**Product:** electric survey and patrol drone with a fixed wing for cruise and four fixed lift rotors for vertical take-off (a "quadplane")

**Who needs it, and why**
- Survey teams and patrol services that work without a runway and need more range than a multirotor gives.
- Two people bring it in a van, fly it from a clearing and pack it again.

**Goals**
- Cruise at 20 m/s or more, for at least 35 minutes after a vertical take-off and with a vertical landing in reserve.
- Carry a stabilised zoom camera that sees from the horizon to straight down, and 120° to each side.
- Also accept camera turrets of up to 1 kg.
- Take off and land in 10 m/s of wind.

**Limits**
- Take-off mass: 12 kg.
- Span: 3.4 m at most. Longest packed piece: 1.8 m.
- Supply: 44.4 V, from six-cell packs that the teams' chargers already take.
- Loads: 4 g in flight, 3 g on landing.
- Weather: -10 to +40 °C, strong sun, light rain.

**Handling and safety**
- Ready to fly in 15 minutes with a few small keys.
- No way to fit a piece in the wrong place unnoticed.
- The crew must be able to stop every propeller without help from the autopilot, by hand on the ground and by radio.

**Business**
- 40 aircraft a year.
- Works cost below €9,000 without the camera turret. Tooling for the whole aircraft below €12,000.
- Maker: a small drone workshop. It has no composite lay-up room, and the tooling budget rules out hardened moulds.

# The design

**What it has to lift**

The packs, motors and structure that 35 minutes ask for add up, in my estimate, to 13.4 kg, and the wiring adds 0.85 kg. That is over the 12 kg wanted. I size everything for the real weight, 140 N, or 146 N with a 1 kg turret.

At 4 g each wing lifts about 290 N. The wing, arms and motors weigh some 2.7 kg a side and relieve the root by 106 N, so 200 N net covers it. A 3 g landing puts 210 N on each skid, or 219 N with the heavy turret.

**Span, and a wing that fits the van**

With 3.0 m of span the wing has 0.62 m². At 22 m/s it needs a lift coefficient of 146 / (296 × 0.62) = 0.80. A 2.4 m wing of the same chord would need about 1.0, too near the stall.

A one-piece wing breaks the 1.8 m limit, so it parts at the fuselage's sides. A 25 × 22 carbon tube, 893 long, slides through the fuselage into both wings. The root moment is 200 N × 0.564 m = 113 N m, and the tube's section modulus is 614 mm³: 184 MPa, against some 500 for carbon tube. Past its end the 16 × 13 spar works alone, unrelieved at 180 N × 0.455 m / 227 mm³ = 360 MPa. The tube reaches 446 from the centre line, past the lift arms at 432, so the rotors' lift goes straight into it.

A 10 mm pin, 116 behind the joiner, sets the wing's angle. One rear rotor at full thrust loads it with 65 × 532 / 116 = 298 N; I allow 335. The root rib is thin there, so it is aluminium; the other ribs are plywood. One M4 screw per side locks the wing.

**Four rotors clear of everything**

The rotors stand 864 apart both ways. At 17.5 inches they clear the fuselage by about 100. Fifteen-inch rotors would need 17% more ideal hover power.

Each turns directly on its motor. Hover takes 35 N and 0.85 N m at 5,500 rpm. Full thrust is 65 N and 1.6 N m, or 33 A at 0.048 N m/A, from a 35 A motor. Four give 260 N, 1.78 times the heaviest weight. The balance point lies about 27 ahead of the rotors' middle, so with the heavy turret a front rotor carries 39 N and 0.94 N m. That is just over the 0.9 N m continuous rating, and hover has to stay short: how short is to be measured, or those motors must grow. Each rotor leans 2° inward, so that its thrust adds to the yaw that holds the nose into a 10 m/s wind.

With one screw spacing, both hands of propeller would fit every lift motor, and a wrong one would push its corner down. So the two screws stand 12 apart on the anticlockwise motors and 15 on the clockwise ones, which makes two kinds of motor. Either kind would bolt to any arm and then take the wrong propeller, so a spare motor is supplied built into its arm, which the dowel keeps to its own place.

**Arms that go on by hand, each in its own place**

One boom clamped under the wing would save couplings, but it adds drag and puts its plug outside the wing. I take four short 38 × 35 carbon arms on stubs ahead of and behind the wing. At full thrust a front tube sees 65 × 264 / 1,510 = 11 MPa.

The arm is pushed home, and then an M42 × 1.5 collar is turned by hand. The spigot enters 9.5 before the end, the dowel 8 and the contacts 6, so the contacts never do the aligning. The dowel stands at a different angle on each stub: on a wrong one the motor lies visibly over.

**A camera in front, a propeller behind**

A nose propeller would turn in the camera's view, so the cruise propeller pushes. Cruise needs about 12 N. Full speed gives 23 N, which takes 23 × 22 / 0.65 = 780 W, or 0.93 N m at 8,000 rpm. That is above the motor's 0.8 N m continuous and below its 1.2 N m peak, so it serves for climbing only.

Twin tail booms would tie the rear arms to the tail. A V-tail on the fuselage leaves the arms free and needs two servos. Each panel comes off with one screw. It would also fit the other side upside down, which only the linkage on its top would show, so its locking tab has a key 1.5 high on the upper face. On the wrong side the panel stops 15 short of its shoulder.

Legs under the rotors would send the landing through the arm couplings. Carbon struts run from two fuselage frames to skids 520 apart instead. The propeller's tip clears the ground by 50, and I estimate that a 3 g landing takes 40 of that.

**Large skins without lay-up or steel moulds**

At 40 a year, and with €12,000 for tooling, the large skins are vacuum-formed ASA, which stands sunlight: 1.3 mm on the fuselage, 1 mm on the wing. Forming asks for draft, so the fuselage splits at its widest line, the chine, and its sides lean inward from there. Seven laser-cut plywood frames and two longerons hold its shape. In the wing, routed foam keeps the thin skins from buckling.

Blends, tail panels, motor cups and strut sockets are sintered PA12, which needs no tool and lets one piece hold bosses, cable ways and bearings for pins. Carbon tubes are bought. Aluminium serves mainly for threads, fits and concentrated loads.

**Ailerons that grow in the sun**

A 588 mm nylon aileron warmed from 20 to 70 °C grows 588 × 0.0001 × 50 = 2.9 mm. It has a gap of 2 at each end when centred, and its slots are 5.5 wide on 3 mm lugs. At 30 m/s it asks about 0.13 N m of a servo that gives 0.35 continuously and 1 at peak. The tail surfaces use the same servo, lid and linkage.

**Current, balance and the stop button**

Two 12 Ah packs in series feed five controllers. The peak is 4 × 35 + 28 = 168 A; packs and plugs take 180 A. A solid-state switch cuts all five drives, from a button under the nose or from a radio channel, without a command from the autopilot. The receiver has a 5 V converter of its own on the power board: fed through the autopilot, it could go dead with it, and the radio stop too.

The packs ride on a sled with 13 places, 15 apart. With the sled they weigh 3.3 kg, so one step moves the balance by 3.3 × 15 / 14.3 = 3.5 mm. Changing from the 0.4 kg turret to a 1 kg one moves it about 22, between six and seven steps, and the sled has seven in hand.

Power leads run inside the wing and arms, with a plug at each joint. Rain that enters the spine's cooling inlet drops into a trap and drains by a hose through the belly.

**Keeping the picture still**

The turret hangs under the chin from a plate on four silicone dampers of 3 N/mm, with 4 of travel. At 4 g a 1 kg turret sinks 4 × 9.81 / 12 = 3.3 on them; on dampers of 1.2 N/mm it would sink 8.2 and strike their stops. With 0.4 kg they give 28 Hz, and with 1 kg 17 Hz, against 92 Hz from the rotors in hover. By calculation about 10% of the rotors' shake reaches the light turret, where the softer dampers would pass 4%. Two hollow-shaft motors turn the camera directly, and its cables run through the pan motor's shaft and a hollow axle opposite the tilt motor.

**Building and servicing it**

Frames, longerons and trays are bonded into a skeleton and fitted with radios and switch. The skeleton goes into the lower shell, and the upper shell closes it. Fairings, gear, hatches, pusher and turret follow. Wings, tail panels and arms are built apart and plugged on; batteries, canopy and propellers come last. The autopilot and power board come out of the belly on one hatch, the pusher's controller on another. Each lift controller lies in its motor's cup.

**Check against the brief**

- Take-off mass, 12 kg: missed, at about 14.3 kg. Smaller packs would cost the endurance. I have to ask the buyer whether 14.3 kg will do, and 14.9 with the heavy turret.
- Span: met, 3.0 m of 3.4. Packed length: met, 1.62 m of 1.8 for the fuselage.
- Cruise: 22 m/s by calculation, to be tested. Endurance: (12 × 0.8 - 1.8 for two minutes' hover) / 11 A = 42 minutes; the 11 A is an estimate, to be tested. At -10 °C the packs give less and must start warm: also to be tested.
- Supply: met, 44.4 V from two six-cell packs.
- View: met for the camera's axis, with 160° of pan each way and tilt to 100° down. The skids' toes stand at about 125° of pan, so at wide zoom they can show at the picture's edge before 120°: to be tested.
- 1 kg turret: carried and balanced by calculation, but its hover above the motors' continuous rating is open. At 4 g it sinks 3.3 of the dampers' 4, so the dampers may be at most 18% softer than 3 N/mm. They let more of the rotors' shake through to the light turret than softer ones would; its picture is to be tested. Roll isn't steadied; that takes a third motor.
- 4 g: the joiner holds, at 184 of some 500 MPa; the spar, at up to 360, needs a tube of proven strength, and the glued wing is to be tested. 3 g landing: to be tested, with only 10 left under the propeller, and the struts' stress to be worked out.
- Wind, heat, rain and the 15 minutes: to be tested. The motors' only seal is varnish. Keys: met, hex 2, 2.5 and 3 for wings, tail, canopy and lift propellers.
- Wrong fitting: met for the arms, by the dowels' angles; for the lift propellers, by their screws' spacing, with spare motors supplied only in their arms; and for the tail panels, by the key on the locking tab. A wing on the wrong side hangs its winglet down. Any propeller still fits upside down: missed, until its hub seats one way only.
- Stop: met by the button, and by radio, as the receiver's supply doesn't pass through the autopilot. The 150 A main fuse has to ride through seconds at 168 A, which is to be tested.
- Cost: not costed; parts and tooling must be priced against €9,000 and €12,000 before release. Formed skins, bought tubes and tool-free nylon serve it.

I won't release the model below before the buyer has accepted the mass.

design.py (build123d, millimetres) builds the pieces and their assembly, and ends with product, the parts list, where each made piece names the folder of its shop programs. Its other words: bodies: what moves as one, the first standing still; joins: how the copies of a body hold; joints: a tree, each at 0 in the pose drawn; loops: pins that close a linkage; cables: drawn only; order: each copy with the way it comes from, and how far; show: about six seconds of the product at work; yearly: how many are made in a year; spec: the ratings, loads, sizes and flows of such a product; drives: what moves each axis; tools: tool points with their payload; balances: it walks, flies, swims or balances. Part 1 of 5:

FILE: design.py
"""VTOL quadplane: four lift rotors, swept wing with winglets, V-tail, pusher and camera turret. x runs to port, y aft, z up."""
import functools
import math
from bisect import bisect
from itertools import accumulate, pairwise

from build123d import *


# ---- stock and fits
PLY = 3
BOND = 0.15  # glue line inside a skin
SEAM = 0.09  # what each formed edge stands back from a butt joint, for the glue
FIT = 0.1  # glue line round a turned or ground piece, on its diameter
PLAY = 0.3  # the same in a sintered bore or a laser-cut slot, which scatter more
LEAD_IN = 0.6
HEAD_SEAT = 2  # nylon under a sunk screw's head
INSERT_D, INSERT_L = 4, 4  # M3 heat-set insert
LARGE_INSERT = (4, 6)  # M4 heat-set insert: thread, length
PILOT = 1.7  # hole for a 2.2 tapping screw
CLEAR = {2: 2.2, 2.2: 2.4, 2.5: 2.9, 3: 3.4, 4: 4.5}  # clearance holes
DOWEL_PRESS = 0.02

# ---- fuselage; heights count from the chine, where its two shells meet
CHINE_Z = 235
NOSE_Y, CAP_Y, END_Y = -756, -700, 752
HULL_WALL = 1.3
HULL_ROWS = [  # y, half width, height, depth, fullness above and below
    (NOSE_Y, 0, 0, 0, 2, 2.6), (-740, 30, 9, 32, 2, 2.6), (CAP_Y, 56, 19, 50, 2, 2.6), (-650, 75, 33, 58, 2, 2.6), (-550, 97, 61, 68, 2.2, 2.6),
    (-400, 109, 88, 79, 2.6, 2.6), (-230, 112, 97, 84, 2.8, 2.6), (-50, 110, 92, 84, 2.5, 2.6), (150, 104, 78, 77, 2.2, 2.5),
    (330, 94, 65, 65, 2.1, 2.4), (520, 77, 55, 49, 2.1, 2.3), (680, 54, 47, 31, 2.1, 2.1), (END_Y, 39, 43, 22, 2.2, 2)]
HULL_LEAN = {1: 0.12, -1: 0.07}  # the sides lean in from the chine: its crease, and the draft
LIP, CAP_WALL = 8, 2.4  # of the nose cap; its lip lies inside the shells
SILL_Y, SILL_Z, SILL_ANGLE, SILL_W = -672, 26, 4, 14  # the plane that the canopy stands on
CANOPY_KNEE_Y, CANOPY_END_Y, CANOPY_END_Z, CANOPY_GAP = -303, -228, 91, 0.6
CANOPY_SCREW_Y, LEDGE_W, LEDGE_Z = -239, 50, 84
TONGUE_FOOT, HOOK_W, HOOK_L, HOOK_T, HOOK_PLAY = (24, 12), 16, 6, 2.2, 0.3  # the canopy's tongue
PITOT_Z, PITOT_TIP_Y, PITOT_D, PITOT_L = 10, -805, 6, 100
BUSH_Y, BUSH_D, BUSH_SHANK, BUSH_L, BLISTER_D = -748, 12, 9, 14, 15
SCOOP_ROWS = [(500, 22, 64), (535, 28, 65), (590, 31, 63), (650, 29, 58), (685, 25, 52), (706, 19, 48)]  # y, half width, top
SCOOP_DEEP, SCOOP_WALL, SCOOP_ROOM_Y = 24, 1.4, 670
SCOOP_HOLE = (555, 34, 60)  # y, width, length
INLET = (-56, 34, 50)  # flush inlet on the spine: y, width, length
INLET_DEEP, INLET_RIM = 8, 5
TRAP_L, TRAP_Z, TRAP_WALL, WEIR_Z, TRAP_WINDOW, NIPPLE = 30, 67, 1.5, 78, 20, (5, 3, 10)  # water trap behind the inlet; its nipple's diameter, bore and length
DRAIN, DRAIN_D = (70, 2), 6  # where the trap's hose leaves the belly
RAM_Y, RAM, OUTLET_SLOT_AT, OUTLET_SLOT = 452, (37, 20, 15), (20, 716), (36, 9)  # the pusher's cooling air: belly scoop (width, length, depth) and outlets
NOSE_FRAME_Y, BAY_FRAME_Y, GEAR_FRAME_Y, MAIN_FRAME_Y, HATCH_FRAME_Y, WAIST_FRAME_Y, TAIL_FRAME_Y = -644, -478, -228, -51, 216, 420, 592.5
FRAME_BAND, LONGERON_W, BAY_W = 15, 12, 120
SEAM_FRONT_Y, SEAM_REAR_Y, STRIP_H, STRIP_T = -652, 702, 24, 0.5  # longerons, and the strips behind the shells' seam
POWER_HOLE, SIGNAL_HOLE, WAIST_HOLE_Z = (10, 51, 12), (68, 52, 20), -36  # cable holes with grommets: x, z, diameter
OPENING_TOP, INLET_SLOT_Z = {"nose": 14, "bay": 20, "gear": 20, "main": 20}, 79  # in the frames
TRAY_Z, TRAY_W, TONGUE_W, GRIP_PAD = -65, 112, 60, (100, 160, 1)  # battery tray
TRAY_WINDOW, TRAY_WINDOW_X, TRAY_WINDOW_YS = (28, 64), 27, (-430, -352, -274, -180, -102)  # between the frames
BATTERY, BATTERY_Y, STRAP_W, STRAP_T, STRAP_STEP = (55, 190, 72), -220, 20, 1.5, 120  # 6S 12 Ah pack
SLED_W, SLED_T, SLED_STOP, SLED_TONGUE, SLED_WINDOW, CURB = 126, 3.2, (80, 3, 24), (40, 24), (38, 40), (2, 5)  # the packs' sled
TRIM_AFT_Y, TRIM_STEP, TRIM_COUNT, TRIM_RAIL, SLED_LOCK_Y = -115, 15, 13, (14, 4), -114  # the packs' places, and the sled's lock from their middle
HATCH, TAIL_HATCH, HATCH_R = (85, 104, 230), (505, 64, 130), 12  # belly hatches: y, width, length
RIM_OUT, RIM_IN, RIM_T, BOSS_D, VENT, VENT_Y, VENT_STEP, VENT_COUNT, SPLASH_WALL_Y = 8, 6, 2.5, 9, (50, 5), 118, 11, 8, 62
BOARD, BOARD_R, BOARD_T, BOARD_Y, BOARD_Z, BOARD_HOLES = (88, 128), 4, 1.6, 104, -60, (78, 118)  # power board
INLET_PAD, INLET_EYE, FEED_X, FEED_YS, POLE_STEP = (16, -55), 5.3, 35, (-23, -4), 7.2  # the board's battery eyes and XT60 feeds
OUTLET_Y, OUTLET_XS = 59, {"receiver": -32.5, "autopilot": -24, "backup": -9.5, "servos": 0, "avionics": 10.5, "video": 20.5, "gimbal": 29.5}  # its small plugs
PILOT_BOX, PILOT_PAD, PILOT_Y, PILOT_Z, PLINTH = (80, 44, 16), (64, 36, 3), 10, -68, (68, 40, 2)  # autopilot
BUTTON_AT, BUTTON_D, BUTTON_WELL, BUTTON_SUNK = (-33, -722), 12, 20, 5  # arming and stop button, under the nose to starboard and clear of the rotors
VIDEO, GIMBAL_BOX, AIRSPEED, GNSS, TELEMETRY, RECEIVER = (52, 34, 14), (40, 26, 9), (24, 16, 9), (50, 14), (28, 50, 12), (32, 38, 10)  # bought units
PUSH_ESC, PUSH_ESC_Z, LIFT_ESC, LIFT_ESC_Y, SOCKET_DEPTH = (36, 66, 20), -41, (26, 56, 14), 70, 4  # speed controllers
SHELF_Y, SHELF_L, RADIO_X = 270, 60, 54
GNSS_Y, GNSS_Z, SADDLE_D, SADDLE_BORE = 330, 43, 42, 30  # the compass hangs under the spine, away from the power leads
SWITCH, SWITCH_Y, SWITCH_Z, SWITCH_SHELF = (66, 44, 20), -11, 41, (50, 30)  # drive switch; its shelf's and that one's tongue's width
FUSE_Z, FUSE_HOLDER, FUSE_STEP = 70, (60, 24, 22), 30  # MIDI fuse, in the gear frame
LUG_PALM, LUG_BARREL, LUG_REACH = (10, 1.8), (7, 16), 10  # 10 mm2 cable lug for M5
MAIN_PLUG_X, MAIN_PLUG_Z, MAIN_PLUG, MAIN_PLUG_PROUD = 24, 34, (30, 33, 15), 6  # QS10 battery plugs, in the gear frame
GIMBAL_BOARD_Y, AIRSPEED_Y = -500, -622

# ---- wing; heights count from its chord plane
WING_Z = 265
ROOT_X, ROOT_LEAD, ROOT_TRAIL = 152, -202, 72
TIP_X, TIP_LEAD, TIP_TRAIL = 1440, 66, 212
THICK, CAMBER = 0.15, 0.02  # NACA 2515
SKIN = 1
EDGE = 0.9  # half the trailing edge's thickness
FAIRING_ROWS = [(ROOT_X, 0, 0, ROOT_LEAD, ROOT_TRAIL, 41), (135, 0, 0, -250, 77, 43), (120, -3, 0, -305, 86, 48), (104, -8, 0, -350, 108, 58), (84, -15, 0, -385, 150, 80)]  # x, z, lean, leading edge, trailing edge, thickness
STRAKE_Y, PRINT_WALL = -212, 1.2  # a bonded joint, so that the fairing fits the printer
WINGLET_ROWS = [(TIP_X, 0, 0, TIP_LEAD, TIP_TRAIL, 22), (1462, 0, 2, 71, 214, 21), (1483, 3, 25, 76, 216, 19), (1494, 15, 62, 83, 218, 16), (1497, 36, 87, 99, 219, 13),
                (1498, 62, 90, 127, 219, 10), (1498, 84, 90, 163, 219, 7), (1498, 96, 90, 192, 220, 4), (1498, 101, 90, 211, 220, 2)]
WINGLET_SPIGOT = 14
SPAR_Z = 3  # all tubes of the wing
JOINER_Y, JOINER_D, JOINER_BORE, JOINER_L, SLEEVE_D, SLEEVE_END_X = -100, 25, 22, 893, 27, 447
SPAR_D, SPAR_BORE, SPAR_ROOT_Y, SPAR_SWEEP, SPAR_L = 16, 13, -64, 7.6, 1292
SPAR_SOCKET_FOOT, SPAR_SOCKET_D, SPAR_SOCKET_L, RECESS_D = (36, 26), 20, 12, 32  # socket for the spar's root, and its recess in the foam
PIN_Y, PIN_D, PIN_X, PIN_L, LOCK_X, LOCK_Z = 16, 10, 124, 142, 134, -5  # incidence pin and wing lock
TIE_BORE, TIE_L = 8, 242  # tube across the fuselage, from pin to pin
WING_PLUG_Y, WING_PLUG, WING_LOOM_D = -22, (14, 42, 12), 22
INNER_RIB_X = 260
RIB_HOLES = {"root": [(-70, 24), (-97, 20), (-118, 12)], "inner": [(-82, 19), (-105, 13)], "aileron": [(-66, 17), (-43, 19), (-21, 16), (24, 15), (46, 12)],
             "first hinge": [(-50, 16), (-25, 17), (24, 14)], "second hinge": [(22, 13)], "outer": [(21, 12), (40, 9)]}  # place behind the spar, diameter
CORE_NOSE, CORE_END_Y, RIB_NOSE = 0.4, -4, 12  # foam cores: flat on the nose, inner ones' end, and the outer ribs' reach ahead of the spar
POCKETS, POCKET_WEB, LEAD_WAY = {"slim": (12, 1), "nose": (22, 3), "ahead": (32, 8), "behind": (32, 5)}, 7, 24  # their lightening channels' width and ceiling, and the servo lead's place behind the spar
AILERON_X, AILERON_L, AILERON_CHORD, AILERON_R, AILERON_Z, AILERON_GAP = 1014, 588, 40, 6.8, 2.6, 2
SHAFT_D, SHAFT_BORE, HORN_T, KEY_Y, KEY, LUG_SLOT = 5, 3, 2, 20, (2, 12), 5.5  # aileron shaft, horn and dowel; the lugs' slots and the end gaps let the nylon shrink and grow
SHAFT_L, SHAFT_GUIDE_D, SHAFT_LOCK_U, SHAFT_LOCK_Z = 767, 7, 440, -5.5  # the shaft runs on through the winglet, where a screw holds it
NOTCH_Y, REAR_SPAR_Y, LUG_H, LUG_L, LUG_R = -4.5, -10, 8, 38, 5.5  # from the hinge line
AILERON_HALF = (AILERON_L - HORN_T) / 2
LUG_U, CLOSER_U = (AILERON_HALF + HORN_T) / 2, AILERON_L / 2 + AILERON_GAP + PLY / 2  # along the hinge line

# ---- servo drives; places count from the hinge line, x along it
SERVO_Y, LEVER, LEVER_R, LINK_X, LINK_L, PUSHROD_L = -48, 17, 3.5, 4, 17, 30  # parallelogram
SERVO, SERVO_X, SERVO_MID, SERVO_EARS, EAR_X = (35, 30, 10), -4, 8, 36, -13  # 10 mm wing servo
LID, LID_X, LID_T, LID_SCREWS, LID_SLOT, POST, BAY = (56, 50), -18, 1.3, (49, 42), (3.6, 34), (7, 5.4), 43.2
WING_SERVO_Z, WING_SERVO_TILT, TAIL_SERVO_Z, TAIL_SERVO_TILT = -4.7, 3.5, -3.2, 5.5

# ---- lift arms
ARM_X, ARM_Y, ARM_Z, ARM_LEAN = 432, 432, 259, 2  # the rotors lean inward, for yaw
POD_FRONT_Y, POD_REAR_Y = -150, 188
POD_ROWS = [(POD_FRONT_Y, 22.5), (-130, 22.5), (-90, 21), (-30, 19), (30, 17.5), (70, 18), (105, 21), (140, 23.5), (POD_REAR_Y, 23)]  # y, radius
POD_BAND, POD_FLANGE, POD_BOX, POD_WALL, POD_NOTCH_Y = 26, 33, 18, 2.2, (-104, 26)  # half widths inside the wing
CARRIER_D, CARRIER_BORE, CARRIER_Y = 30, 27, -10
POD_LOOM_Y, POD_LOOM_Z, POD_LOOM_D, SERVO_LEAD = -62, 2, 20, (2, 13, 5)  # cable ways; the servo lead's y, z and diameter
ARM_D, ARM_BORE, NECK_L, NECK_SPIGOT = 38, 35, 100, 25
NECK_ROWS = [(4, 35.5, 18.5, 5), (20, 33.5, 18.5, 4.5), (36, 28.5, 18.6, 3.6), (52, 24, 18.7, 2.9), (68, 21, 18.8, 2.4), (84, 19.5, 18.9, 2.1), (NECK_L, 19, 19, 2)]  # from the motor, half width, half height, fullness
CUP_D, CUP_H, CUP_WALL = 73, 39, 2.4
SEAT_WINDOW_R, SEAT_WINDOW, SEAT_BORE, COLUMN = 22, (14, 20, 5), 12, (9.6, 8, 2)
COVER_T, COVER_D, SEAT_Z, SEAT_T, SEAT_D, COLUMN_R = 4, 68, -4.5, 4, 67, 29  # cover and motor seat
COVER_SLOT, COVER_SLOT_STEP, COVER_SLOTS, HEAD_SINK = (54, 4.4), 7, 5, (6.4, 2.5)  # the motor's air
NECK_SLOT, NECK_SLOT_AT, NECK_RAIL_X = (34, 5), (4, 63), 9  # the controller's air, and the rails that it lies on
SOCKET_SHANK, SOCKET_BORE, SOCKET_L, SOCKET_FLANGE, COUPLING_THREAD, COUPLING_PITCH = 34, 22, 14, 44, 42, 1.5
RING_T, RELIEF_W, RELIEF_D, SPIGOT_D, SEAT_FLOOR, SPIGOT_BORE = 1.5, 2.65, 39.8, 26, 2.5, 20
SPIGOT_FLANGE, FLANGE_T, SPIGOT_WEB, SHANK_L, SHANK_BORE, GROOVE_Z, GROOVE_W, GROOVE_D = 40, 4, 23.5, 29, 32, 8, 2.15, 23.6  # groove for O-ring 23 x 1.5
COLLAR_D, COLLAR_Z, COLLAR_LIP, COLLAR_BORE, UNDERCUT = 46, 2, 2.5, 38.3, 3.15
BRAKE_RING, BRAKE_Z, MOUTH_D, MOUTH_Z = (39.5, 1.5), 2.8, 42.2, 4.6  # O-ring that keeps the collar from shaking loose
DOWEL_R, DOWEL_D, DOWEL_L, DOWEL_PROUD, CONTACT_L = 15.3, 2.5, 16, 8, 6  # the dowel enters before the plug's contacts
CLOCK_D, STUB_PIN_R, STUB_PIN_L, TUBE_PIN_L, TUBE_PIN_IN, CUP_KEY = 2, 18, 10, 6, 2.5, (4, 5)  # pins and key that set the rotor's lean while the glue cures
STUB_SLOT = (3, CLOCK_D + FIT)  # the pod's slot for that pin points at the socket's axis: it holds the angle only
CODING = (45, 135)  # the front and rear dowel's angle from the top, the other way round to starboard: on a wrong stub an arm's motor lies on its side or head
ARM_PLUG_Z, STUB_SOCKET_L, PLUG_FLANGE, PLUG_KEY = 4, 14, 1.5, (2, 0.9)  # the plug inserts' face, flange and key
LIFT_MOTOR = dict(d=62, h=32, base=5, slots=24, shaft=6, bearing=(13, 5), pcd=32, bolt=4)  # 5215 outrunner
PROP_PITCHES, PROP_HUB, PROP_PLATE = (6, 7.5), (24, 8), (22, 2)  # 2 x M3 on a 4 mm pilot, 12 apart for anticlockwise and 15 for clockwise: neither hand goes on the other's motor
LIFT_BLADE = [(8, 15, 6, 6, 0), (25, 24, 5, 16, 0), (45, 38, 4.6, 23, 0), (70, 46, 4.2, 20, 1), (110, 41, 3.4, 14, 3), (150, 31, 2.5, 10.5, 5), (190, 20, 1.7, 8.5, 7), (212, 12, 1.2, 7.5, 8), (222, 5, 0.9, 7, 9)]  # radius, chord, thickness, pitch, rise
FRONT_PARK, REAR_PARK = -16, 12

# ---- tail; the fin's x runs along its span
FIN_ROOT, DIHEDRAL = (154, 0, 266), 45
FIN_ROWS = [(0, 0, 0, 555, 742, 22.5), (70, 0, 0, 586, 749, 19.6), (140, 0, 0, 617, 756, 16.7), (210, 0, 0, 648, 763, 13.8), (275, 0, 0, 679, 769, 10.8), (305, 0, 0, 701, 772, 8.5), (325, 0, 0, 734, 774, 5), (334, 0, 0, 766, 776, 2)]
SHOULDER_ROWS = [(154, 266, 45, 555, 742, 22.5), (138, 253, 33, 532, 741, 26), (115, 245, 14, 468, 741, 32), (86, 243, 0, 388, 742, 44), (55, 245, 0, 372, 744, 54), (25, 247, 0, 370, 745, 58)]
FIN_EDGE, FIN_WALL = 0.7, 1
RUDDER_X, RUDDER_Y, RUDDER_SWEEP, RUDDER_L, RUDDER_GAP, HORN_U = 18, 696, 9, 268, 0.8, 50
RUDDER_ENDS = ((5.8, 47.5), (3.6, 33))  # nose radius and chord at root and tip
HINGE_PIN_D, HINGE_PIN_L, HINGE_PIN_U, RUDDER_HORN_T = 2, 295, -17.8, 3
FIN_SPAR_Y, FIN_SPAR_SWEEP, FIN_SPAR_D, FIN_SPAR_BORE, FIN_SPAR_IN, FIN_SPAR_OUT = 612, 19, 8, 6, 28, 225
TAB_Y, TAB, TAB_SCREW_X, TAIL_PLUG_Y, TAIL_PLUG = 672, (17, 12, 6), -10, 640, (10, 10, 5)  # fin lock and servo plug
TAB_KEY = (-5.5, -3, 1.5)  # sides and height of the key on the tab's upper face, which keeps a fin from the other side
CROSS_Y, CROSS_Z, CROSS_D, CROSS_BORE, CROSS_L, TAIL_LOOM_Y = 585, 10, 12, 10, 216, 625  # tube through both shoulders

# ---- pusher; places count aft from the fuselage's end
PUSHER_Z, PUSHER_PARK = 247, 3
PUSH_MOTOR = dict(d=43, h=56, base=5, slots=12, shaft=6, bearing=(13, 5), pcd=30, bolt=4)  # 3535 outrunner
RING_L, RING_BORE, FIREWALL_T, FIREWALL_SCREWS = 12, 46, 3, [(-26, 21), (26, 21), (-28, -3), (28, -3)]
MOUNT_WINDOW_R, MOUNT_WINDOW, MOUNT_BORE = 17.5, (11, 12, 3), 10
DUCT, DUCT_WALL, DUCT_L = (17, 5.8), 1.2, 62  # shuts the motor's leads off from its rotor
ADAPTER_Y, ADAPTER_D, ADAPTER_L, BACKPLATE_T, STUD_D, STUD_L, SHAFT_IN, GRUB_Z = 6, 18, 13, 2.5, 8, 27, 10, 5
SPINNER_D, SPINNER_L, PUSH_HUB, ADAPTER_FLANGE, STUD_TAP = 44, 42, (26, 13), 40.6, 9
PUSH_BLADE = [(9, 16, 9, 20, 0), (24, 19, 8, 36, 0), (48, 32, 6, 36, 0), (80, 38, 4.6, 23, 0), (120, 33, 3.4, 15.5, 0), (160, 23, 2.3, 11.5, 0), (187, 14, 1.5, 10, 0), (197, 6, 1, 9.5, 0)]

# ---- landing gear
LEG_D, LEG_BORE, LEG_SOCKET = 20, 16, 25  # a landing at 3 g takes 40 of the pusher's 50 over the ground
STRUTS = {"front": ((256, -352, 31), (78, -241, 230)), "rear": ((262, -277, 22), (80, -66, 226))}  # foot and head
SKID_FRONT, SKID_REAR, SKID_IN = (260, -256, 12.5), (260, 141, 10), 48
TOE_ROWS = [(-384, 35, 4), (-375, 33, 9.5), (-345, 25, 14), (-310, 18, 15.5), (-275, 15.6, 15.5), (-240, 14.2, 14), (-208, 13.5, 13.3)]  # y, z, radius
STRUT_SCREW_Z, TOE_SCREW_UP, STRUT_SCREW_L, STRUT_SCREW_TILT, STRUT_WELL_D = {"front": 28, "rear": 25}, 36, 30, 25, 8.5  # M4 screws across the struts
TOE_SOCKET = {"front": 42, "rear": 52}
TOE_SKIRT = 14  # the rear socket runs on past its strut, so that its bore keeps a full wall through the toe's side
SOCKET_DEEP, HARDPOINT_T, GUSSET_T, FOOT_D, FOOT_START, FOOT_REACH = 46, 6, 6, 60, 22, 65  # the flared foot ends square, so far ahead of its frame
HARDPOINT_BOLTS = [(69, -34), (88, -38), (69, 18), (88, 18)]  # x, z on the frames

# ---- camera turret; places count from the ball's centre
TURRET = (0, -563, 133)
YOKE_R, YOKE_TOP, YOKE_WALL, ROOF_T, BROW_Z = 55, 64, 1.6, 3, 34
BALL_R, BALL_W, CHEEK_X, CHEEK_T, CAP_R, CAP_X, CAP_SCREW_Z = 53, 33, 34, 4.5, 21, 47, 16
CABLE_WAY_Z, POST_D = 56, 7.4
WINDOW_Y, WINDOW_D, WINDOW_T, BALL_SCREWS = -48, 38, 2, [(0, 36), (-24, -27), (24, -27)]
BALL_POST_D, BALL_SPIGOT, BALL_SLOT_L, BALL_SCREW_HOLE, BALL_SCREW_WELL = 8.6, (5, 1.5), 6.2, 3, 5.2  # the posts between the ball's halves
GIMBAL_MOTOR, GIMBAL_PCD, GIMBAL_BORE = (35, 15), 20, 7  # 2804 with encoder
AXLE_D, AXLE_PILOT, AXLE_FLANGE, AXLE_PCD, TILT_BEARING, RETAINER = 10, 12.6, (25, 2), 19, (19, 5), 0.02  # for bearing 6800
BEARING_SLEEVE_D = 22
CAMERA, CAMERA_SCREW_Y, GYRO = (28, 52, 32), 17, (16, 14, 4)
DAMPER, DAMPER_TAP, DAMPER_STEP, GIMBAL_PLATE_T, GIMBAL_ARM_W, CABLE_BUSH = (14, 10, 10), 3, 96, 2, 13, (9, 12, 1)
DECK_Z = TURRET[2] + YOKE_TOP + GIMBAL_MOTOR[1] - DAMPER[1] - PLY - CHINE_Z  # its underside, from the chine


# ---- shapes that the pieces are cut from
def fair(rows):
    """The smooth curve through a table: a function from its first column to the others."""
    at, *columns = zip(*rows)
    steps = [b - a for a, b in zip(at, at[1:])]
    bends = [[0] * len(at) for _ in columns]
    for v, m in zip(columns, bends):
        for k in [*range(1, len(at) - 1)] * 40:
            kink = (v[k + 1] - v[k]) / steps[k] - (v[k] - v[k - 1]) / steps[k - 1]
            m[k] = (6 * kink - steps[k - 1] * m[k - 1] - steps[k] * m[k + 1]) / (2 * (steps[k - 1] + steps[k]))

    def curve(t):
        k = min(max(bisect(at, t) - 1, 0), len(steps) - 1)
        b = (t - at[k]) / steps[k]
        a = 1 - b
        return [a * v[k] + b * v[k + 1] + ((a ** 3 - a) * m[k] + (b ** 3 - b) * m[k + 1]) * steps[k] ** 2 / 6 for v, m in zip(columns, bends)]
    return curve


def spread(first, last, count):
    return [first + (last - first) * k / count for k in range(count + 1)]


def ring_of(d, count, first=45):
    return [(d / 2 * math.cos(a), d / 2 * math.sin(a)) for a in (math.radians(first + 360 * k / count) for k in range(count))]


def halve(low, high, too_far):
    """Where too_far turns true between low and high."""
    for _ in range(30):
        low, high = (low, (low + high) / 2) if too_far((low + high) / 2) else ((low + high) / 2, high)
    return low


def curve(points):
    return Edge.make_spline([Vector(p) for p in points], parameters=list(range(len(points))))


def closed(*runs):
    """A wire of curves through each run of points, with straight lines from one run to the next."""
    edges = [curve(run) for run in runs if len(run) > 1]
    edges += [Edge.make_line(a[-1], b[0]) for a, b in zip(runs, [*runs[1:], runs[0]]) if math.dist(a[-1], b[0]) > 1e-6]
    return Wire(edges)


def rod(start, end, d):
    return Solid.make_cylinder(d / 2, (Vector(end) - Vector(start)).length, Plane(start, z_dir=Vector(end) - Vector(start)))


def bore(mouth, floor, d):
    """A blind or through bore with a lead-in at its mouth."""
    inward = Plane(mouth, z_dir=Vector(floor) - Vector(mouth))
    return rod(mouth, floor, d).fuse(Solid.make_cone(d / 2 + LEAD_IN, d / 2, LEAD_IN, inward))


def block(x, y, z):
    return Solid.make_box(x[1] - x[0], y[1] - y[0], z[1] - z[0], Plane((x[0], y[0], z[0])))


def oval(y, x, z, half_width, half_height, fullness=2):
    """A closed section across y."""
    turns = [(math.cos(a), math.sin(a)) for a in spread(0, 2 * math.pi, 32)[:-1]]
    radii = [(abs(c) ** fullness + abs(s) ** fullness) ** (-1 / fullness) for c, s in turns]
    return Wire([Edge.make_spline([Vector(x + half_width * r * s, y, z - half_height * r * c) for (c, s), r in zip(turns, radii)], periodic=True, parameters=list(range(33)))])


def other_hand(part):
    with BuildPart() as mirrored:
        add(part)
        mirror(about=Plane.YZ, mode=Mode.REPLACE)
    return mirrored.part


hull_size = fair([(math.sqrt(y - NOSE_Y), *sizes) for y, *sizes in HULL_ROWS])


def hull_surface(y, turn, side):
    width, height, depth, above, below = hull_size(math.sqrt(y - NOSE_Y))
    high, n = (height, above) if side > 0 else (depth, below)
    c, s = math.cos(turn), math.sin(turn)
    r = (abs(c) ** n + abs(s) ** n) ** (-1 / n)
    return (width - HULL_LEAN[side] * min(high, width) * r * s) * r * c, side * high * r * s


def hull_point(y, turn, side, inset=0):
    """On the upper (side 1) or lower (-1) shell, turn radians from the port chine, inset under its surface."""
    x, z = hull_surface(y, turn, side)
    if not inset:
        return x, y, z
    (x1, z1), (x2, z2) = hull_surface(y, turn + 1e-4, side), hull_surface(y + 0.01, turn, side)
    run = math.hypot(x1 - x, z1 - z)
    nx, nz = side * (z1 - z) / run, side * (x - x1) / run
    step = inset * math.hypot(1, ((x2 - x) * nx + (z2 - z) * nz) / 0.01)
    return (x - step / nx, y, 0) if abs(z) < 1e-9 else (x - step * nx, y, z - step * nz)


def hull_arc(y, side, inset=0):
    return [hull_point(y, turn, side, inset) for turn in spread(0, math.pi, 24)]


def hull_height(x, y, side=1, inset=0):
    return hull_point(y, halve(0, math.pi / 2, lambda a: hull_point(y, a, side, inset)[0] < abs(x)), side, inset)[2]


def hull_width(y, z, inset=0):
    side = 1 if z >= 0 else -1
    return hull_point(y, halve(0, math.pi / 2, lambda a: abs(hull_point(y, a, side, inset)[2]) > abs(z)), side, inset)[0]


def hull_stations(front, rear):
    """Sections stand closer together toward the nose, where the hull turns faster."""
    return [NOSE_Y + q ** 1.5 for q in spread((front - NOSE_Y) ** (2 / 3), (rear - NOSE_Y) ** (2 / 3), max(round((rear - front) / 36), 5))]


def off_seam(run, side):
    return [(x, y, side * max(side * z, SEAM)) for x, y, z in run]


@functools.cache
def hull(front, rear, inset=0):
    return Solid.make_loft([closed(hull_arc(y, 1, inset), hull_arc(y, -1, inset)[::-1]) for y in hull_stations(front, rear)])


@functools.cache
def hull_skin(front, rear, side, outer=0, inner=HULL_WALL):
    return Solid.make_loft([closed(off_seam(hull_arc(y, side, outer), side), off_seam(hull_arc(y, side, inner), side)[::-1]) for y in hull_stations(front + SEAM, rear - SEAM)])


def foil(lead, trail, thick, camber=0, inset=0, edge=EDGE, land=0.15):
    """Upper and lower surface of a NACA four-digit section, from the nose back, as (y, z); an inset one ends where it is 2 x land thick."""
    chord = trail - lead

    def half(t):
        return 5 * thick * (0.2969 * t - 0.126 * t ** 2 - 0.3516 * t ** 4 + 0.2843 * t ** 6 - 0.1036 * t ** 8) + min(edge, thick / 3) * t ** 2

    def outer(t):
        return lead + chord * t ** 2, 4 * camber * chord * t ** 2 * (1 - t ** 2) + math.copysign(half(abs(t)), t)

    def point(t):
        (y, z), (y0, z0), (y1, z1) = outer(t), outer(t - 1e-5), outer(t + 1e-5)
        run = math.hypot(y1 - y0, z1 - z0)
        return (y + inset * (z1 - z0) / run, z - inset * (y1 - y0) / run) if t else (y + inset, 0)
    last = halve(0.6, math.sqrt(1 - inset / chord), lambda t: half(t) - inset < land) if inset else 1
    return [[point(side * last * k ** 1.3) for k in spread(0, 1, 16)] for side in (1, -1)]


def wing_edges(x):
    share = (x - ROOT_X) / (TIP_X - ROOT_X)
    return ROOT_LEAD + (TIP_LEAD - ROOT_LEAD) * share, ROOT_TRAIL + (TIP_TRAIL - ROOT_TRAIL) * share


def wing_foil(x, inset=0, land=0.15):
    lead, trail = wing_edges(x)
    return [[(x, y, z) for y, z in run] for run in foil(lead, trail, THICK * (trail - lead), CAMBER, inset, land=land)]


def wing(inner_x, outer_x, inset=0, land=0.5):
    return Solid.make_loft([closed(*[run[::way] for run, way in zip(wing_foil(x, inset, land), (1, -1))]) for x in (inner_x, outer_x)], ruled=True)


def wing_half(inner_x, outer_x, side):
    runs = [wing_foil(x)[side < 0] for x in (inner_x, outer_x)]
    return Solid.make_loft([closed(run, [(*run[-1][:2], 0)]) for run in runs], ruled=True)


def wing_skin(inner_x, outer_x, side, inner=SKIN):
    sections = []
    for x in (inner_x + SEAM, outer_x - SEAM):
        out, within = off_seam(wing_foil(x)[side < 0], side), off_seam(wing_foil(x, inner, 0.4)[side < 0], side)
        sections.append(closed(out, [(*out[-1][:2], side * SEAM)], [(*within[-1][:2], side * SEAM)], within[::-1]))
    return Solid.make_loft(sections, ruled=True)


def vane(rows, camber=0, inset=0, edge=EDGE, share=(0, 1), count=14):
    """A body of aerofoil sections along a path that may bend upward; share is the stretch of that path."""
    run = [0, *accumulate(math.dist((a[0], a[1], a[3] / 2), (b[0], b[1], b[3] / 2)) for a, b in zip(rows, rows[1:]))]
    size, sections = fair([(s / run[-1], *row) for s, row in zip(run, rows)]), []
    for x, z, lean, lead, trail, thick in map(size, spread(*share, count)):
        upper, lower = foil(lead, trail, thick, camber, inset, edge, 0.5)
        nx, nz = -math.sin(math.radians(lean)), math.cos(math.radians(lean))
        sections.append(closed([(x + nx * h, y, z + nz * h) for y, h in upper[::-1] + lower[1:]]))
    return Solid.make_loft(sections)


def wedge(x, radius, chord, drop, edge):
    """A control surface's section: a round nose about the hinge line, and two flanks to the trailing edge."""
    tips = [Vector(x, chord, side * edge - drop) for side in (1, -1)]
    turns = [math.atan2(tip.Z, tip.Y) + side * math.acos(radius / math.hypot(tip.Y, tip.Z)) for tip, side in zip(tips, (1, -1))]
    upper, lower = [Vector(x, radius * math.cos(a), radius * math.sin(a)) for a in turns]
    return Wire([Edge.make_three_point_arc(upper, (x, -radius, 0), lower), Edge.make_line(lower, tips[1]), Edge.make_line(tips[1], tips[0]), Edge.make_line(tips[0], upper)])


def blade(rows):
    """A propeller blade along +x, with its leading edge toward +y."""
    size, sections = fair(rows), []
    for r in spread(rows[0][0], rows[-1][0], 20):
        chord, thick, pitch, rise = size(r)
        upper, lower = foil(-0.4 * chord, 0.6 * chord, thick, 0.03, edge=0.25)
        c, s = math.cos(math.radians(pitch)), math.sin(math.radians(pitch))
        sections.append(closed([(r, -y * c - z * s, rise - y * s + z * c) for y, z in upper[::-2] + lower[2::2]]))
    return Solid.make_loft(sections)


# ---- frames of reference
HULL_AT, WING_AT, TURRET_AT = Pos(0, 0, CHINE_Z), Pos(0, 0, WING_Z), Pos(TURRET)
ALONG_X, AFT, FORWARD, DOWN = Rot(0, 90, 0), Rot(-90, 0, 0), Rot(90, 0, 0), Rot(180, 0, 0)  # where they turn z
RIB = Plane.YZ.location  # a flat piece's x runs aft, its y up
SILL = Pos(0, SILL_Y, SILL_Z) * Rot(SILL_ANGLE, 0, 0)
HINGE_SWEEP = math.degrees(math.atan2(TIP_TRAIL - ROOT_TRAIL, TIP_X - ROOT_X))
HINGE = Pos(AILERON_X, wing_edges(AILERON_X)[1] - AILERON_CHORD / math.cos(math.radians(HINGE_SWEEP)), AILERON_Z) * Rot(0, 0, HINGE_SWEEP)
SPAR = Pos(ROOT_X, SPAR_ROOT_Y, SPAR_Z) * Rot(0, 0, SPAR_SWEEP)
WING_SERVO = Pos(0, SERVO_Y, WING_SERVO_Z) * Rot(WING_SERVO_TILT, 0, 0)
FIN_AT = Pos(FIN_ROOT) * Rot(0, -DIHEDRAL, 0)
RUDDER = Pos(RUDDER_X, RUDDER_Y, 0) * Rot(0, 0, RUDDER_SWEEP)
TAIL_SERVO = Pos(0, SERVO_Y, TAIL_SERVO_Z) * Rot(TAIL_SERVO_TILT, 0, 0)
FIN_SPAR, FIN_TAB, FIN_PLUG = [Pos(0, y, 0) * Rot(0, 0, FIN_SPAR_SWEEP) for y in (FIN_SPAR_Y, TAB_Y, TAIL_PLUG_Y)]
ARM_AXIS = Pos(ARM_X, 0, ARM_Z) * Rot(0, -ARM_LEAN, 0)
STUBS = [ARM_AXIS * Pos(0, POD_FRONT_Y, 0) * FORWARD, ARM_AXIS * Pos(0, POD_REAR_Y, 0) * Rot(0, 0, 180) * FORWARD]  # port, front and rear: z runs outward, y up
CODED = [stub * Rot(0, 0, angle) for stub, angle in zip(STUBS, CODING)]  # the same, with y toward the dowel
INSIDE = HULL_WALL + BOND
IN_STRIP = INSIDE + STRIP_T + BOND
OUTSIDE = -BOND


def at(place, x=0, y=0, z=0):
    return (place * Pos(x, y, z)).position


def on_hull(x, y, side):
    """A place on a shell's outside, with z along its normal."""
    slopes = [(hull_height(x + dx, y + dy, side) - hull_height(x - dx, y - dy, side)) / 4 for dx, dy in ((2, 0), (0, 2))]
    return Plane((x, y, hull_height(x, y, side)), x_dir=(1, 0, slopes[0]), z_dir=Vector(-slopes[0], -slopes[1], 1) * side).location


def strut(which):
    """The place of a port strut's head, with z toward its foot and x toward the heads of its cross screws."""
    foot, head = map(Vector, STRUTS[which])
    return Plane(head, x_dir=Vector(0, 0, 1).cross(foot - head), z_dir=foot - head).location * Rot(0, 0, STRUT_SCREW_TILT)


def screw_well(z):
    """The way of a strut's cross screw to its seat."""
    return rod((LEG_SOCKET / 2, 0, z), (2 * LEG_SOCKET, 0, z), STRUT_WELL_D)


# ---- fuselage
def sill_height(y):
    return SILL_Z + (y - SILL_Y) * math.tan(math.radians(SILL_ANGLE))


def canopy_edge(y):
    """Height of the canopy's rim: along the sill, then up to its rear edge."""
    knee = sill_height(CANOPY_KNEE_Y)
    return sill_height(y) if y <= CANOPY_KNEE_Y else knee + (CANOPY_END_Z - knee) * (y - CANOPY_KNEE_Y) / (CANOPY_END_Y - CANOPY_KNEE_Y)


CANOPY_Y = halve(CAP_Y, NOSE_FRAME_Y, lambda y: hull_height(0, y) > sill_height(y))


@functools.cache
def canopy_plan(grow=0):
    """The canopy's outline from above."""
    stations = [CANOPY_Y + (CANOPY_KNEE_Y - CANOPY_Y) * k ** 2 for k in spread(0, 1, 12)[1:]], spread(CANOPY_KNEE_Y, CANOPY_END_Y, 4)
    side, knee = [[(hull_width(y, canopy_edge(y)) + grow, y + grow * (y == CANOPY_END_Y) - grow * (y < BAY_FRAME_Y)) for y in run] for run in stations]
    port = [(-x, y) for x, y in side[::-1]] + [(0, CANOPY_Y - grow)] + side
    return Face(closed(port, knee, [(-x, y) for x, y in knee[::-1]]))


def side_holes():
    """Holes across the upper shell: y, z, diameter."""
    wing_z = WING_Z + SPAR_Z - CHINE_Z
    return [(JOINER_Y, wing_z, SLEEVE_D + 0.5), (WING_PLUG_Y, wing_z, WING_LOOM_D), (PIN_Y, wing_z, PIN_D + PLAY), (CROSS_Y, CROSS_Z, CROSS_D + 0.5), (TAIL_LOOM_Y, CROSS_Z, 8)]


@functools.cache
def upper_openings():
    with BuildSketch() as openings:
        add(canopy_plan(CANOPY_GAP))
        fillet(openings.vertices(), 3.2)
        for y, width, length in (INLET, SCOOP_HOLE):
            with Locations((0, y)):
                RectangleRounded(width, length, 5)
    return openings.sketch


@functools.cache
def lower_openings():
    with BuildSketch() as openings:
        with Locations((0, TURRET[1])):
            Circle(YOKE_R + 3)
        for y, width, length in (HATCH, TAIL_HATCH):
            with Locations((0, y)):
                RectangleRounded(width, length, HATCH_R)
        with Locations(*[(side * OUTLET_SLOT_AT[0], OUTLET_SLOT_AT[1]) for side in (1, -1)]):
            SlotOverall(*OUTLET_SLOT, rotation=90)
    return openings.sketch


def make_upper_shell():
    with BuildPart() as shell:
        add(hull_skin(CAP_Y, END_Y, 1))
        extrude(upper_openings(), amount=120, dir=(0, 0, 1), mode=Mode.SUBTRACT)
        for y, z, d in side_holes():
            add(rod((-130, y, z), (130, y, z), d), mode=Mode.SUBTRACT)
    return shell.part


def make_lower_shell():
    with BuildPart() as shell:
        add(hull_skin(CAP_Y, END_Y, -1))
        extrude(lower_openings(), amount=120, dir=(0, 0, -1), mode=Mode.SUBTRACT)
        for which in STRUTS:
            for hole in (rod((0, 0, 12), (0, 0, 90), LEG_D + 1), screw_well(STRUT_SCREW_Z[which])):
                port = HULL_AT.inverse() * strut(which) * hole
                add([port, port.mirror(Plane.YZ)], mode=Mode.SUBTRACT)
        add(rod((*DRAIN, -100), (*DRAIN, -40), DRAIN_D), mode=Mode.SUBTRACT)
    return shell.part


def make_canopy():
    """Stands on its rim, the sill's plane."""
    with BuildPart() as canopy:
        add(SILL.inverse() * hull_skin(CAP_Y, CANOPY_END_Y + 30, 1))
        split(bisect_by=Plane.XY.offset(SEAM), keep=Keep.TOP)
        with BuildSketch():
            add(canopy_trim())
        extrude(amount=100, both=True, mode=Mode.INTERSECT)
        add(rod(*[at(SILL.inverse() * on_hull(0, CANOPY_SCREW_Y, 1), z=z) for z in (-5, 5)], CLEAR[4]), mode=Mode.SUBTRACT)
    return canopy.part


@functools.cache
def canopy_trim():
    """The cut along the canopy's rear edge, seen square to the sill."""
    rear = [tuple(at(SILL.inverse(), hull_width(y, canopy_edge(y)), y - 0.3, canopy_edge(y)))[:2] for y in spread(CANOPY_KNEE_Y, CANOPY_END_Y, 4)]
    knee = [(rear[0][0] + 8, rear[0][1] - 60), (rear[0][0] + 8, -20)]
    return Face(closed(rear, [(-x, y) for x, y in rear[::-1]], *[[(-x, y)] for x, y in knee], *[[p] for p in knee[::-1]]))


def make_sill():
    """The horseshoe that the canopy stands on; its top is the sill's plane."""
    stretch = 1 / math.cos(math.radians(SILL_ANGLE))
    stations = [CANOPY_Y + (CANOPY_KNEE_Y - 6 - CANOPY_Y) * k ** 2 for k in spread(0, 1, 12)[1:]]
    side = [(hull_width(y, sill_height(y)) + 0.4, (y - SILL_Y) * stretch - 0.15) for y in stations]
    rim = [(-x, y) for x, y in side[::-1]] + [(0, (CANOPY_Y - SILL_Y) * stretch - 0.15)] + side
    inner = [(x * (1 - SILL_W / side[-1][0]), y + SILL_W * (1 - y / side[-1][1])) for x, y in rim]
    with BuildPart() as sill:
        with BuildSketch():
            add(Face(closed(rim, inner[::-1])))
        extrude(amount=PLY / 2, both=True)
    return sill.part


def make_canopy_tongue():
    """Bonded into the canopy's nose; hooks under the sill."""
    heel = CANOPY_Y - SILL_Y + SILL_W + 1.5
    with BuildPart() as tongue:
        add(block((-TONGUE_FOOT[0] / 2, TONGUE_FOOT[0] / 2), (heel, heel + TONGUE_FOOT[1]), (0.5, 20)))
        add(SILL.inverse() * hull(CAP_Y, NOSE_FRAME_Y + 20, INSIDE), mode=Mode.INTERSECT)
        with BuildSketch(Plane.YZ):
            under = -PLY - HOOK_PLAY
            Polygon((heel, 1), (heel, under), (heel - HOOK_L, under), (heel - HOOK_L, under - HOOK_T), (heel + 4, under - HOOK_T), (heel + 4, 1), align=None)
        extrude(amount=HOOK_W / 2, both=True)
        chamfer(tongue.edges().filter_by(Axis.X).group_by(Axis.Y)[0].sort_by(Axis.Z)[-1], 1)
    return tongue.part


def make_canopy_ledge():
    """On the gear frame's front; takes the canopy's screw."""
    with BuildPart() as ledge:
        add(block((-LEDGE_W / 2, LEDGE_W / 2), (CANOPY_SCREW_Y - 8, GEAR_FRAME_Y - PLY / 2), (LEDGE_Z, LEDGE_Z + 26)))
        add(hull(GEAR_FRAME_Y - 40, GEAR_FRAME_Y + 20, HULL_WALL + 0.05), mode=Mode.INTERSECT)
        add(on_hull(0, CANOPY_SCREW_Y, 1) * rod((0, 0, -20), (0, 0, 1), LARGE_INSERT[0] + 1), mode=Mode.SUBTRACT)
    return ledge.part


def nose(first, last, wall=0):
    """The hull's tip; with a wall, the room inside it."""
    sections = []
    for q in spread(math.sqrt(first - NOSE_Y), math.sqrt(last - NOSE_Y), 10):
        width, up, down, *_ = hull_size(q)
        upper, lower = [[(x * (1 - wall / width), y + wall, z * (1 - wall / high)) for x, y, z in hull_arc(NOSE_Y + q * q, side)] for side, high in ((1, up), (-1, down))]
        sections.append(closed(upper, lower[::-1]))
    return Solid.make_loft(sections)


BUTTON = on_hull(*BUTTON_AT, -1) * Pos(0, 0, -BUTTON_SUNK)


def make_nose_cap():
    """Carries the pitot's blister and the button's well; a piece of its own."""
    with BuildPart() as cap:
        add(nose(NOSE_Y + 0.4, CAP_Y))
        with BuildSketch(Plane.YZ):
            with BuildLine():
                Spline((BUSH_Y, PITOT_Z + BUSH_D / 2), (BUSH_Y + 16, PITOT_Z + BLISTER_D / 2), (CAP_Y - 1, PITOT_Z + BLISTER_D / 2))
                Polyline((CAP_Y - 1, PITOT_Z + BLISTER_D / 2), (CAP_Y - 1, PITOT_Z), (BUSH_Y, PITOT_Z), (BUSH_Y, PITOT_Z + BUSH_D / 2))
            make_face()
        revolve(axis=Axis((0, 0, PITOT_Z), (0, 1, 0)))
        add(hull(CAP_Y - 3, CAP_Y + LIP, INSIDE))
        room = nose(NOSE_Y + 4, CAP_Y + LIP, CAP_WALL)
        bosses = [rod((0, NOSE_Y, PITOT_Z), (0, BUSH_Y + BUSH_L + 6, PITOT_Z), BUSH_D + 1), BUTTON * rod((0, 0, -HEAD_SEAT), (0, 0, 2 * BUTTON_SUNK), BUTTON_WELL + 4)]
        add(room.cut(*bosses), mode=Mode.SUBTRACT)
        add([BUTTON * rod((0, 0, 0), (0, 0, 2 * BUTTON_SUNK), BUTTON_WELL), BUTTON * rod((0, 0, -HEAD_SEAT - 1), (0, 0, 1), BUTTON_D + 0.2)], mode=Mode.SUBTRACT)
        add(rod((0, BUSH_Y - 12, PITOT_Z), (0, BUSH_Y, PITOT_Z), BUSH_D + 0.6), mode=Mode.SUBTRACT)
        add(bore((0, BUSH_Y, PITOT_Z), (0, BUSH_Y + BUSH_L + 1, PITOT_Z), BUSH_SHANK + PLAY), mode=Mode.SUBTRACT)
        add(rod((0, BUSH_Y, PITOT_Z), (0, CAP_Y + LIP + 1, PITOT_Z), PITOT_D + 1), mode=Mode.SUBTRACT)
    return cap.part


BUSH_PROFILE = [(4, 12), (BUSH_D / 2, 3), (BUSH_D / 2, 0), (BUSH_SHANK / 2, 0), (BUSH_SHANK / 2, 0.4 - BUSH_L), (BUSH_SHANK / 2 - 0.4, -BUSH_L)]


def make_pitot_bush():
    with BuildPart() as bush:
        with BuildSketch(Plane.XZ):
            Polygon(*BUSH_PROFILE[::-1], ((PITOT_D + FIT) / 2, BUSH_PROFILE[0][1]), ((PITOT_D + FIT) / 2, -BUSH_L), align=None)
        revolve(axis=Axis.Z)
    return bush.part


def make_air_scoop():
    size = fair(SCOOP_ROWS)

    def hood(wall, front, rear):
        return Solid.make_loft([oval(y, 0, size(y)[1] - SCOOP_DEEP, size(y)[0] - wall, SCOOP_DEEP - wall, 2.2) for y in spread(front, rear, 10)])
    with BuildPart() as scoop:
        add(hood(0, SCOOP_ROWS[0][0], SCOOP_ROWS[-1][0]))
        add(hood(SCOOP_WALL, SCOOP_ROWS[0][0] - 1, SCOOP_ROOM_Y), mode=Mode.SUBTRACT)
        add(block((-60, 60), (400, END_Y), (0, 30)), mode=Mode.SUBTRACT)
        add(hull(SCOOP_ROWS[0][0] - 20, END_Y, OUTSIDE), mode=Mode.SUBTRACT)
    return scoop.part


TRAP_Y = INLET[0] + INLET[2] / 2 + INLET_RIM
NIPPLE_AT = (INLET[1] / 2 + 4, TRAP_Y + TRAP_L - 8, TRAP_Z + NIPPLE[0] / 2)


def make_spine_inlet():
    """The ramp under the opening in the spine. It ends in a trap: rain strikes the rear wall and leaves by a hose, and the air turns aside over two weirs."""
    y, width, length = INLET
    front, rear, half = y - length / 2, y + length / 2, NIPPLE_AT[0]
    top, low = hull_height(0, front, 1, INSIDE), hull_height(0, rear, 1, INSIDE) - INLET_DEEP
    with BuildPart() as inlet:
        with BuildSketch(Plane.YZ):
            Polygon((front - INLET_RIM, top - 2), (TRAP_Y - TRAP_WALL, low - 2), (TRAP_Y - TRAP_WALL, TRAP_Z), (TRAP_Y + TRAP_L, TRAP_Z), (TRAP_Y + TRAP_L, top + 5), (front - INLET_RIM, top + 5), align=None)
        extrude(amount=half, both=True)
        add(hull(front - 20, TRAP_Y + TRAP_L + 20, INSIDE), mode=Mode.INTERSECT)
        with BuildSketch(Plane.YZ):
            Polygon((front - 1, top), (TRAP_Y + 1, low), (TRAP_Y + 1, top + 6), (front - 1, top + 6), align=None)
        extrude(amount=width / 2, both=True, mode=Mode.SUBTRACT)
        add(block((TRAP_WALL - half, half - TRAP_WALL), (TRAP_Y, TRAP_Y + TRAP_L - TRAP_WALL), (TRAP_Z + 1, top + 6)), mode=Mode.SUBTRACT)
        add(block((-half, half), (TRAP_Y, TRAP_Y + TRAP_WINDOW), (WEIR_Z, top + 6)), mode=Mode.SUBTRACT)
        add(Pos(NIPPLE_AT) * rod((-1, 0, 0), (NIPPLE[2], 0, 0), NIPPLE[0]))
        add(Pos(NIPPLE_AT) * rod((-TRAP_WALL - 0.5, 0, 0.2), (NIPPLE[2], 0, 0.2), NIPPLE[1]), mode=Mode.SUBTRACT)
    return inlet.part


def make_compass_bracket():
    """A saddle ring bonded under the spine; the receiver is stuck to its flat face by the rim of its lid."""
    with BuildPart() as bracket:
        with BuildSketch(Plane((0, GNSS_Y, GNSS_Z + GNSS[1]))):
            Circle(SADDLE_D / 2)
            Circle(SADDLE_BORE / 2, mode=Mode.SUBTRACT)
        extrude(amount=GNSS[1])
        add(hull(GNSS_Y - SADDLE_D, GNSS_Y + SADDLE_D, INSIDE), mode=Mode.INTERSECT)
    return bracket.part


def hull_section(front, rear, inset):
    """What fits inside the hull from front to rear, as a flat outline."""
    halves = [[min((a[0], a[2]), (b[0], b[2]), key=lambda p: math.hypot(*p)) for a, b in zip(hull_arc(front, side, inset), hull_arc(rear, side, inset))] for side in (1, -1)]
    return Face(closed(halves[0], halves[1][::-1]))


def longeron_edge(y):
    return hull_width(y, PLY / 2, IN_STRIP)

def frame(y, opening="oval", holes=(), slots=(), under_sill=False):
    """A fuselage frame, notched for the longerons and seam strips. A square opening is its width, bottom and top."""
    width, up, down, *_ = hull_size(math.sqrt(y - NOSE_Y))
    with BuildPart() as ring:
        with BuildSketch() as outline:
            add(hull_section(y - PLY / 2, y + PLY / 2, INSIDE))
            add(Face.make_rect(300, STRIP_H + 2 * PLAY) - hull_section(y - PLY / 2, y + PLY / 2, IN_STRIP), mode=Mode.SUBTRACT)
            if under_sill:
                with Locations((0, sill_height(y - PLY / 2) - PLY - 0.05)):
                    Rectangle(300, 100, align=(Align.CENTER, Align.MIN), mode=Mode.SUBTRACT)
            with Locations(*[(side * (min(longeron_edge(y + k * PLY / 2) for k in (-1, 1)) - LONGERON_W - 0.1 + 15), 0) for side in (-1, 1)]):
                Rectangle(30, PLY + PLAY, mode=Mode.SUBTRACT)
            if opening == "oval":
                with Locations((0, (up - down) / 2)):
                    Ellipse(width - FRAME_BAND - 10, (up + down) / 2 - FRAME_BAND, mode=Mode.SUBTRACT)
            elif opening:
                with Locations((0, opening[1])):
                    RectangleRounded(opening[0], opening[2] - opening[1], 3, align=(Align.CENTER, Align.MIN), mode=Mode.SUBTRACT)
            for x, z, d in holes:
                with Locations((x, z), (-x, z)):
                    Circle(d / 2, mode=Mode.SUBTRACT)
            for x, z, slot_width, slot_height in slots:
                with Locations((x, z), (-x, z)):
                    Rectangle(slot_width, slot_height, align=(Align.CENTER, Align.MIN), mode=Mode.SUBTRACT)
        extrude(amount=PLY / 2, both=True)
    return ring.part


GEAR_HOLES = [(x, z, CLEAR[3]) for x, z in HARDPOINT_BOLTS] + [SIGNAL_HOLE]
SLED_WAY = (0, TRAY_Z + PLY, SLED_W + 2 * PLAY, SLED_T + 2 * PLAY)  # guides the sled's edges and holds them down


def window(x, z, width, height):
    """The slot that a bought unit is bonded into."""
    return x, z - (height + PLAY) / 2, width + PLAY, height + PLAY


def make_nose_frame():
    return frame(NOSE_FRAME_Y, (TONGUE_W + 24, DECK_Z, OPENING_TOP["nose"]), under_sill=True)


def make_bay_frame():
    return frame(BAY_FRAME_Y, (BAY_W + 20, DECK_Z, OPENING_TOP["bay"]), slots=[(0, TRAY_Z, TONGUE_W + PLAY, PLY + PLAY)], under_sill=True)


def make_gear_frame():
    """Holds the battery plugs and the fuse, where a hand reaches them under the canopy."""
    rail = (0, TRAY_Z - TRIM_RAIL[1] - PLAY, TRIM_RAIL[0] + 2 * PLAY, TRIM_RAIL[1] + 1)
    return frame(GEAR_FRAME_Y, (BAY_W, TRAY_Z, OPENING_TOP["gear"]), GEAR_HOLES, [SLED_WAY, rail, window(MAIN_PLUG_X, MAIN_PLUG_Z, *MAIN_PLUG[1:]), window(0, FUSE_Z, *FUSE_HOLDER[:2])])


def make_main_frame():
    slots = [SLED_WAY, (0, INLET_SLOT_Z, INLET[1] + 2 * INLET_RIM, 20), (0, SWITCH_Z - PLY, SWITCH_SHELF[1] + PLAY, PLY + PLAY)]
    return frame(MAIN_FRAME_Y, (BAY_W, TRAY_Z, OPENING_TOP["main"]), [*GEAR_HOLES, POWER_HOLE], slots)


def make_hatch_frame():
    return frame(HATCH_FRAME_Y)


def make_waist_frame():
    """Closed but for the cables, so that the scoops' air has to leave past the pusher motor."""
    return frame(WAIST_FRAME_Y, None, [(0, WAIST_HOLE_Z, SIGNAL_HOLE[2])])


def make_tail_frame():
    return frame(TAIL_FRAME_Y)


def make_longeron():
    """Backs the seam strip."""
    edge = [(longeron_edge(y), y) for y in hull_stations(SEAM_FRONT_Y, SEAM_REAR_Y)]
    with BuildPart() as longeron:
        with BuildSketch():
            add(Face(closed(edge, [(x - LONGERON_W, y) for x, y in edge[::-1]])))
        extrude(amount=PLY / 2, both=True)
    return longeron.part


@functools.cache
def make_port_seam_strip():
    """Straddles the seam: each shell laps it by half its height."""
    def runs(y, inset):
        return [[(hull_width(y, z, inset), y, z) for z in spread(*half, 3)] for half in ((-STRIP_H / 2, 0), (0, STRIP_H / 2))]
    sections = [closed(*runs(y, INSIDE), *[run[::-1] for run in runs(y, INSIDE + STRIP_T)[::-1]]) for y in hull_stations(SEAM_FRONT_Y, SEAM_REAR_Y)]
    with BuildPart() as strip:
        add(Solid.make_loft(sections))
        add([rod((0, y, z), (130, y, z), d) for y, z, d in side_holes() if z < STRIP_H / 2], mode=Mode.SUBTRACT)
    return strip.part


STRAP_YS = [way * STRAP_STEP / 2 for way in (-1, 1)]
STRAP_WAY = STRAP_T + 0.2
TRIM_YS = [TRIM_AFT_Y + SLED_LOCK_Y - k * TRIM_STEP for k in range(TRIM_COUNT)]


def make_battery_tray():
    """The sled slides on it; its row of holes sets the balance. One hole moves the aircraft's centre of mass 3.5."""
    front, rear = BAY_FRAME_Y + PLY / 2, MAIN_FRAME_Y + PLY / 2
    with BuildPart() as tray:
        with BuildSketch():
            with Locations((0, front)):
                Rectangle(TRAY_W, rear - front, align=(Align.CENTER, Align.MIN))
                Rectangle(TONGUE_W, 2 * PLY)
            with Locations(*[(0, y) for y in TRIM_YS]):
                Circle(CLEAR[4] / 2, mode=Mode.SUBTRACT)
            with Locations(*[(side * TRAY_WINDOW_X, y) for side in (1, -1) for y in TRAY_WINDOW_YS]):
                SlotOverall(*TRAY_WINDOW[::-1], rotation=90, mode=Mode.SUBTRACT)
        extrude(amount=PLY / 2, both=True)
    return tray.part
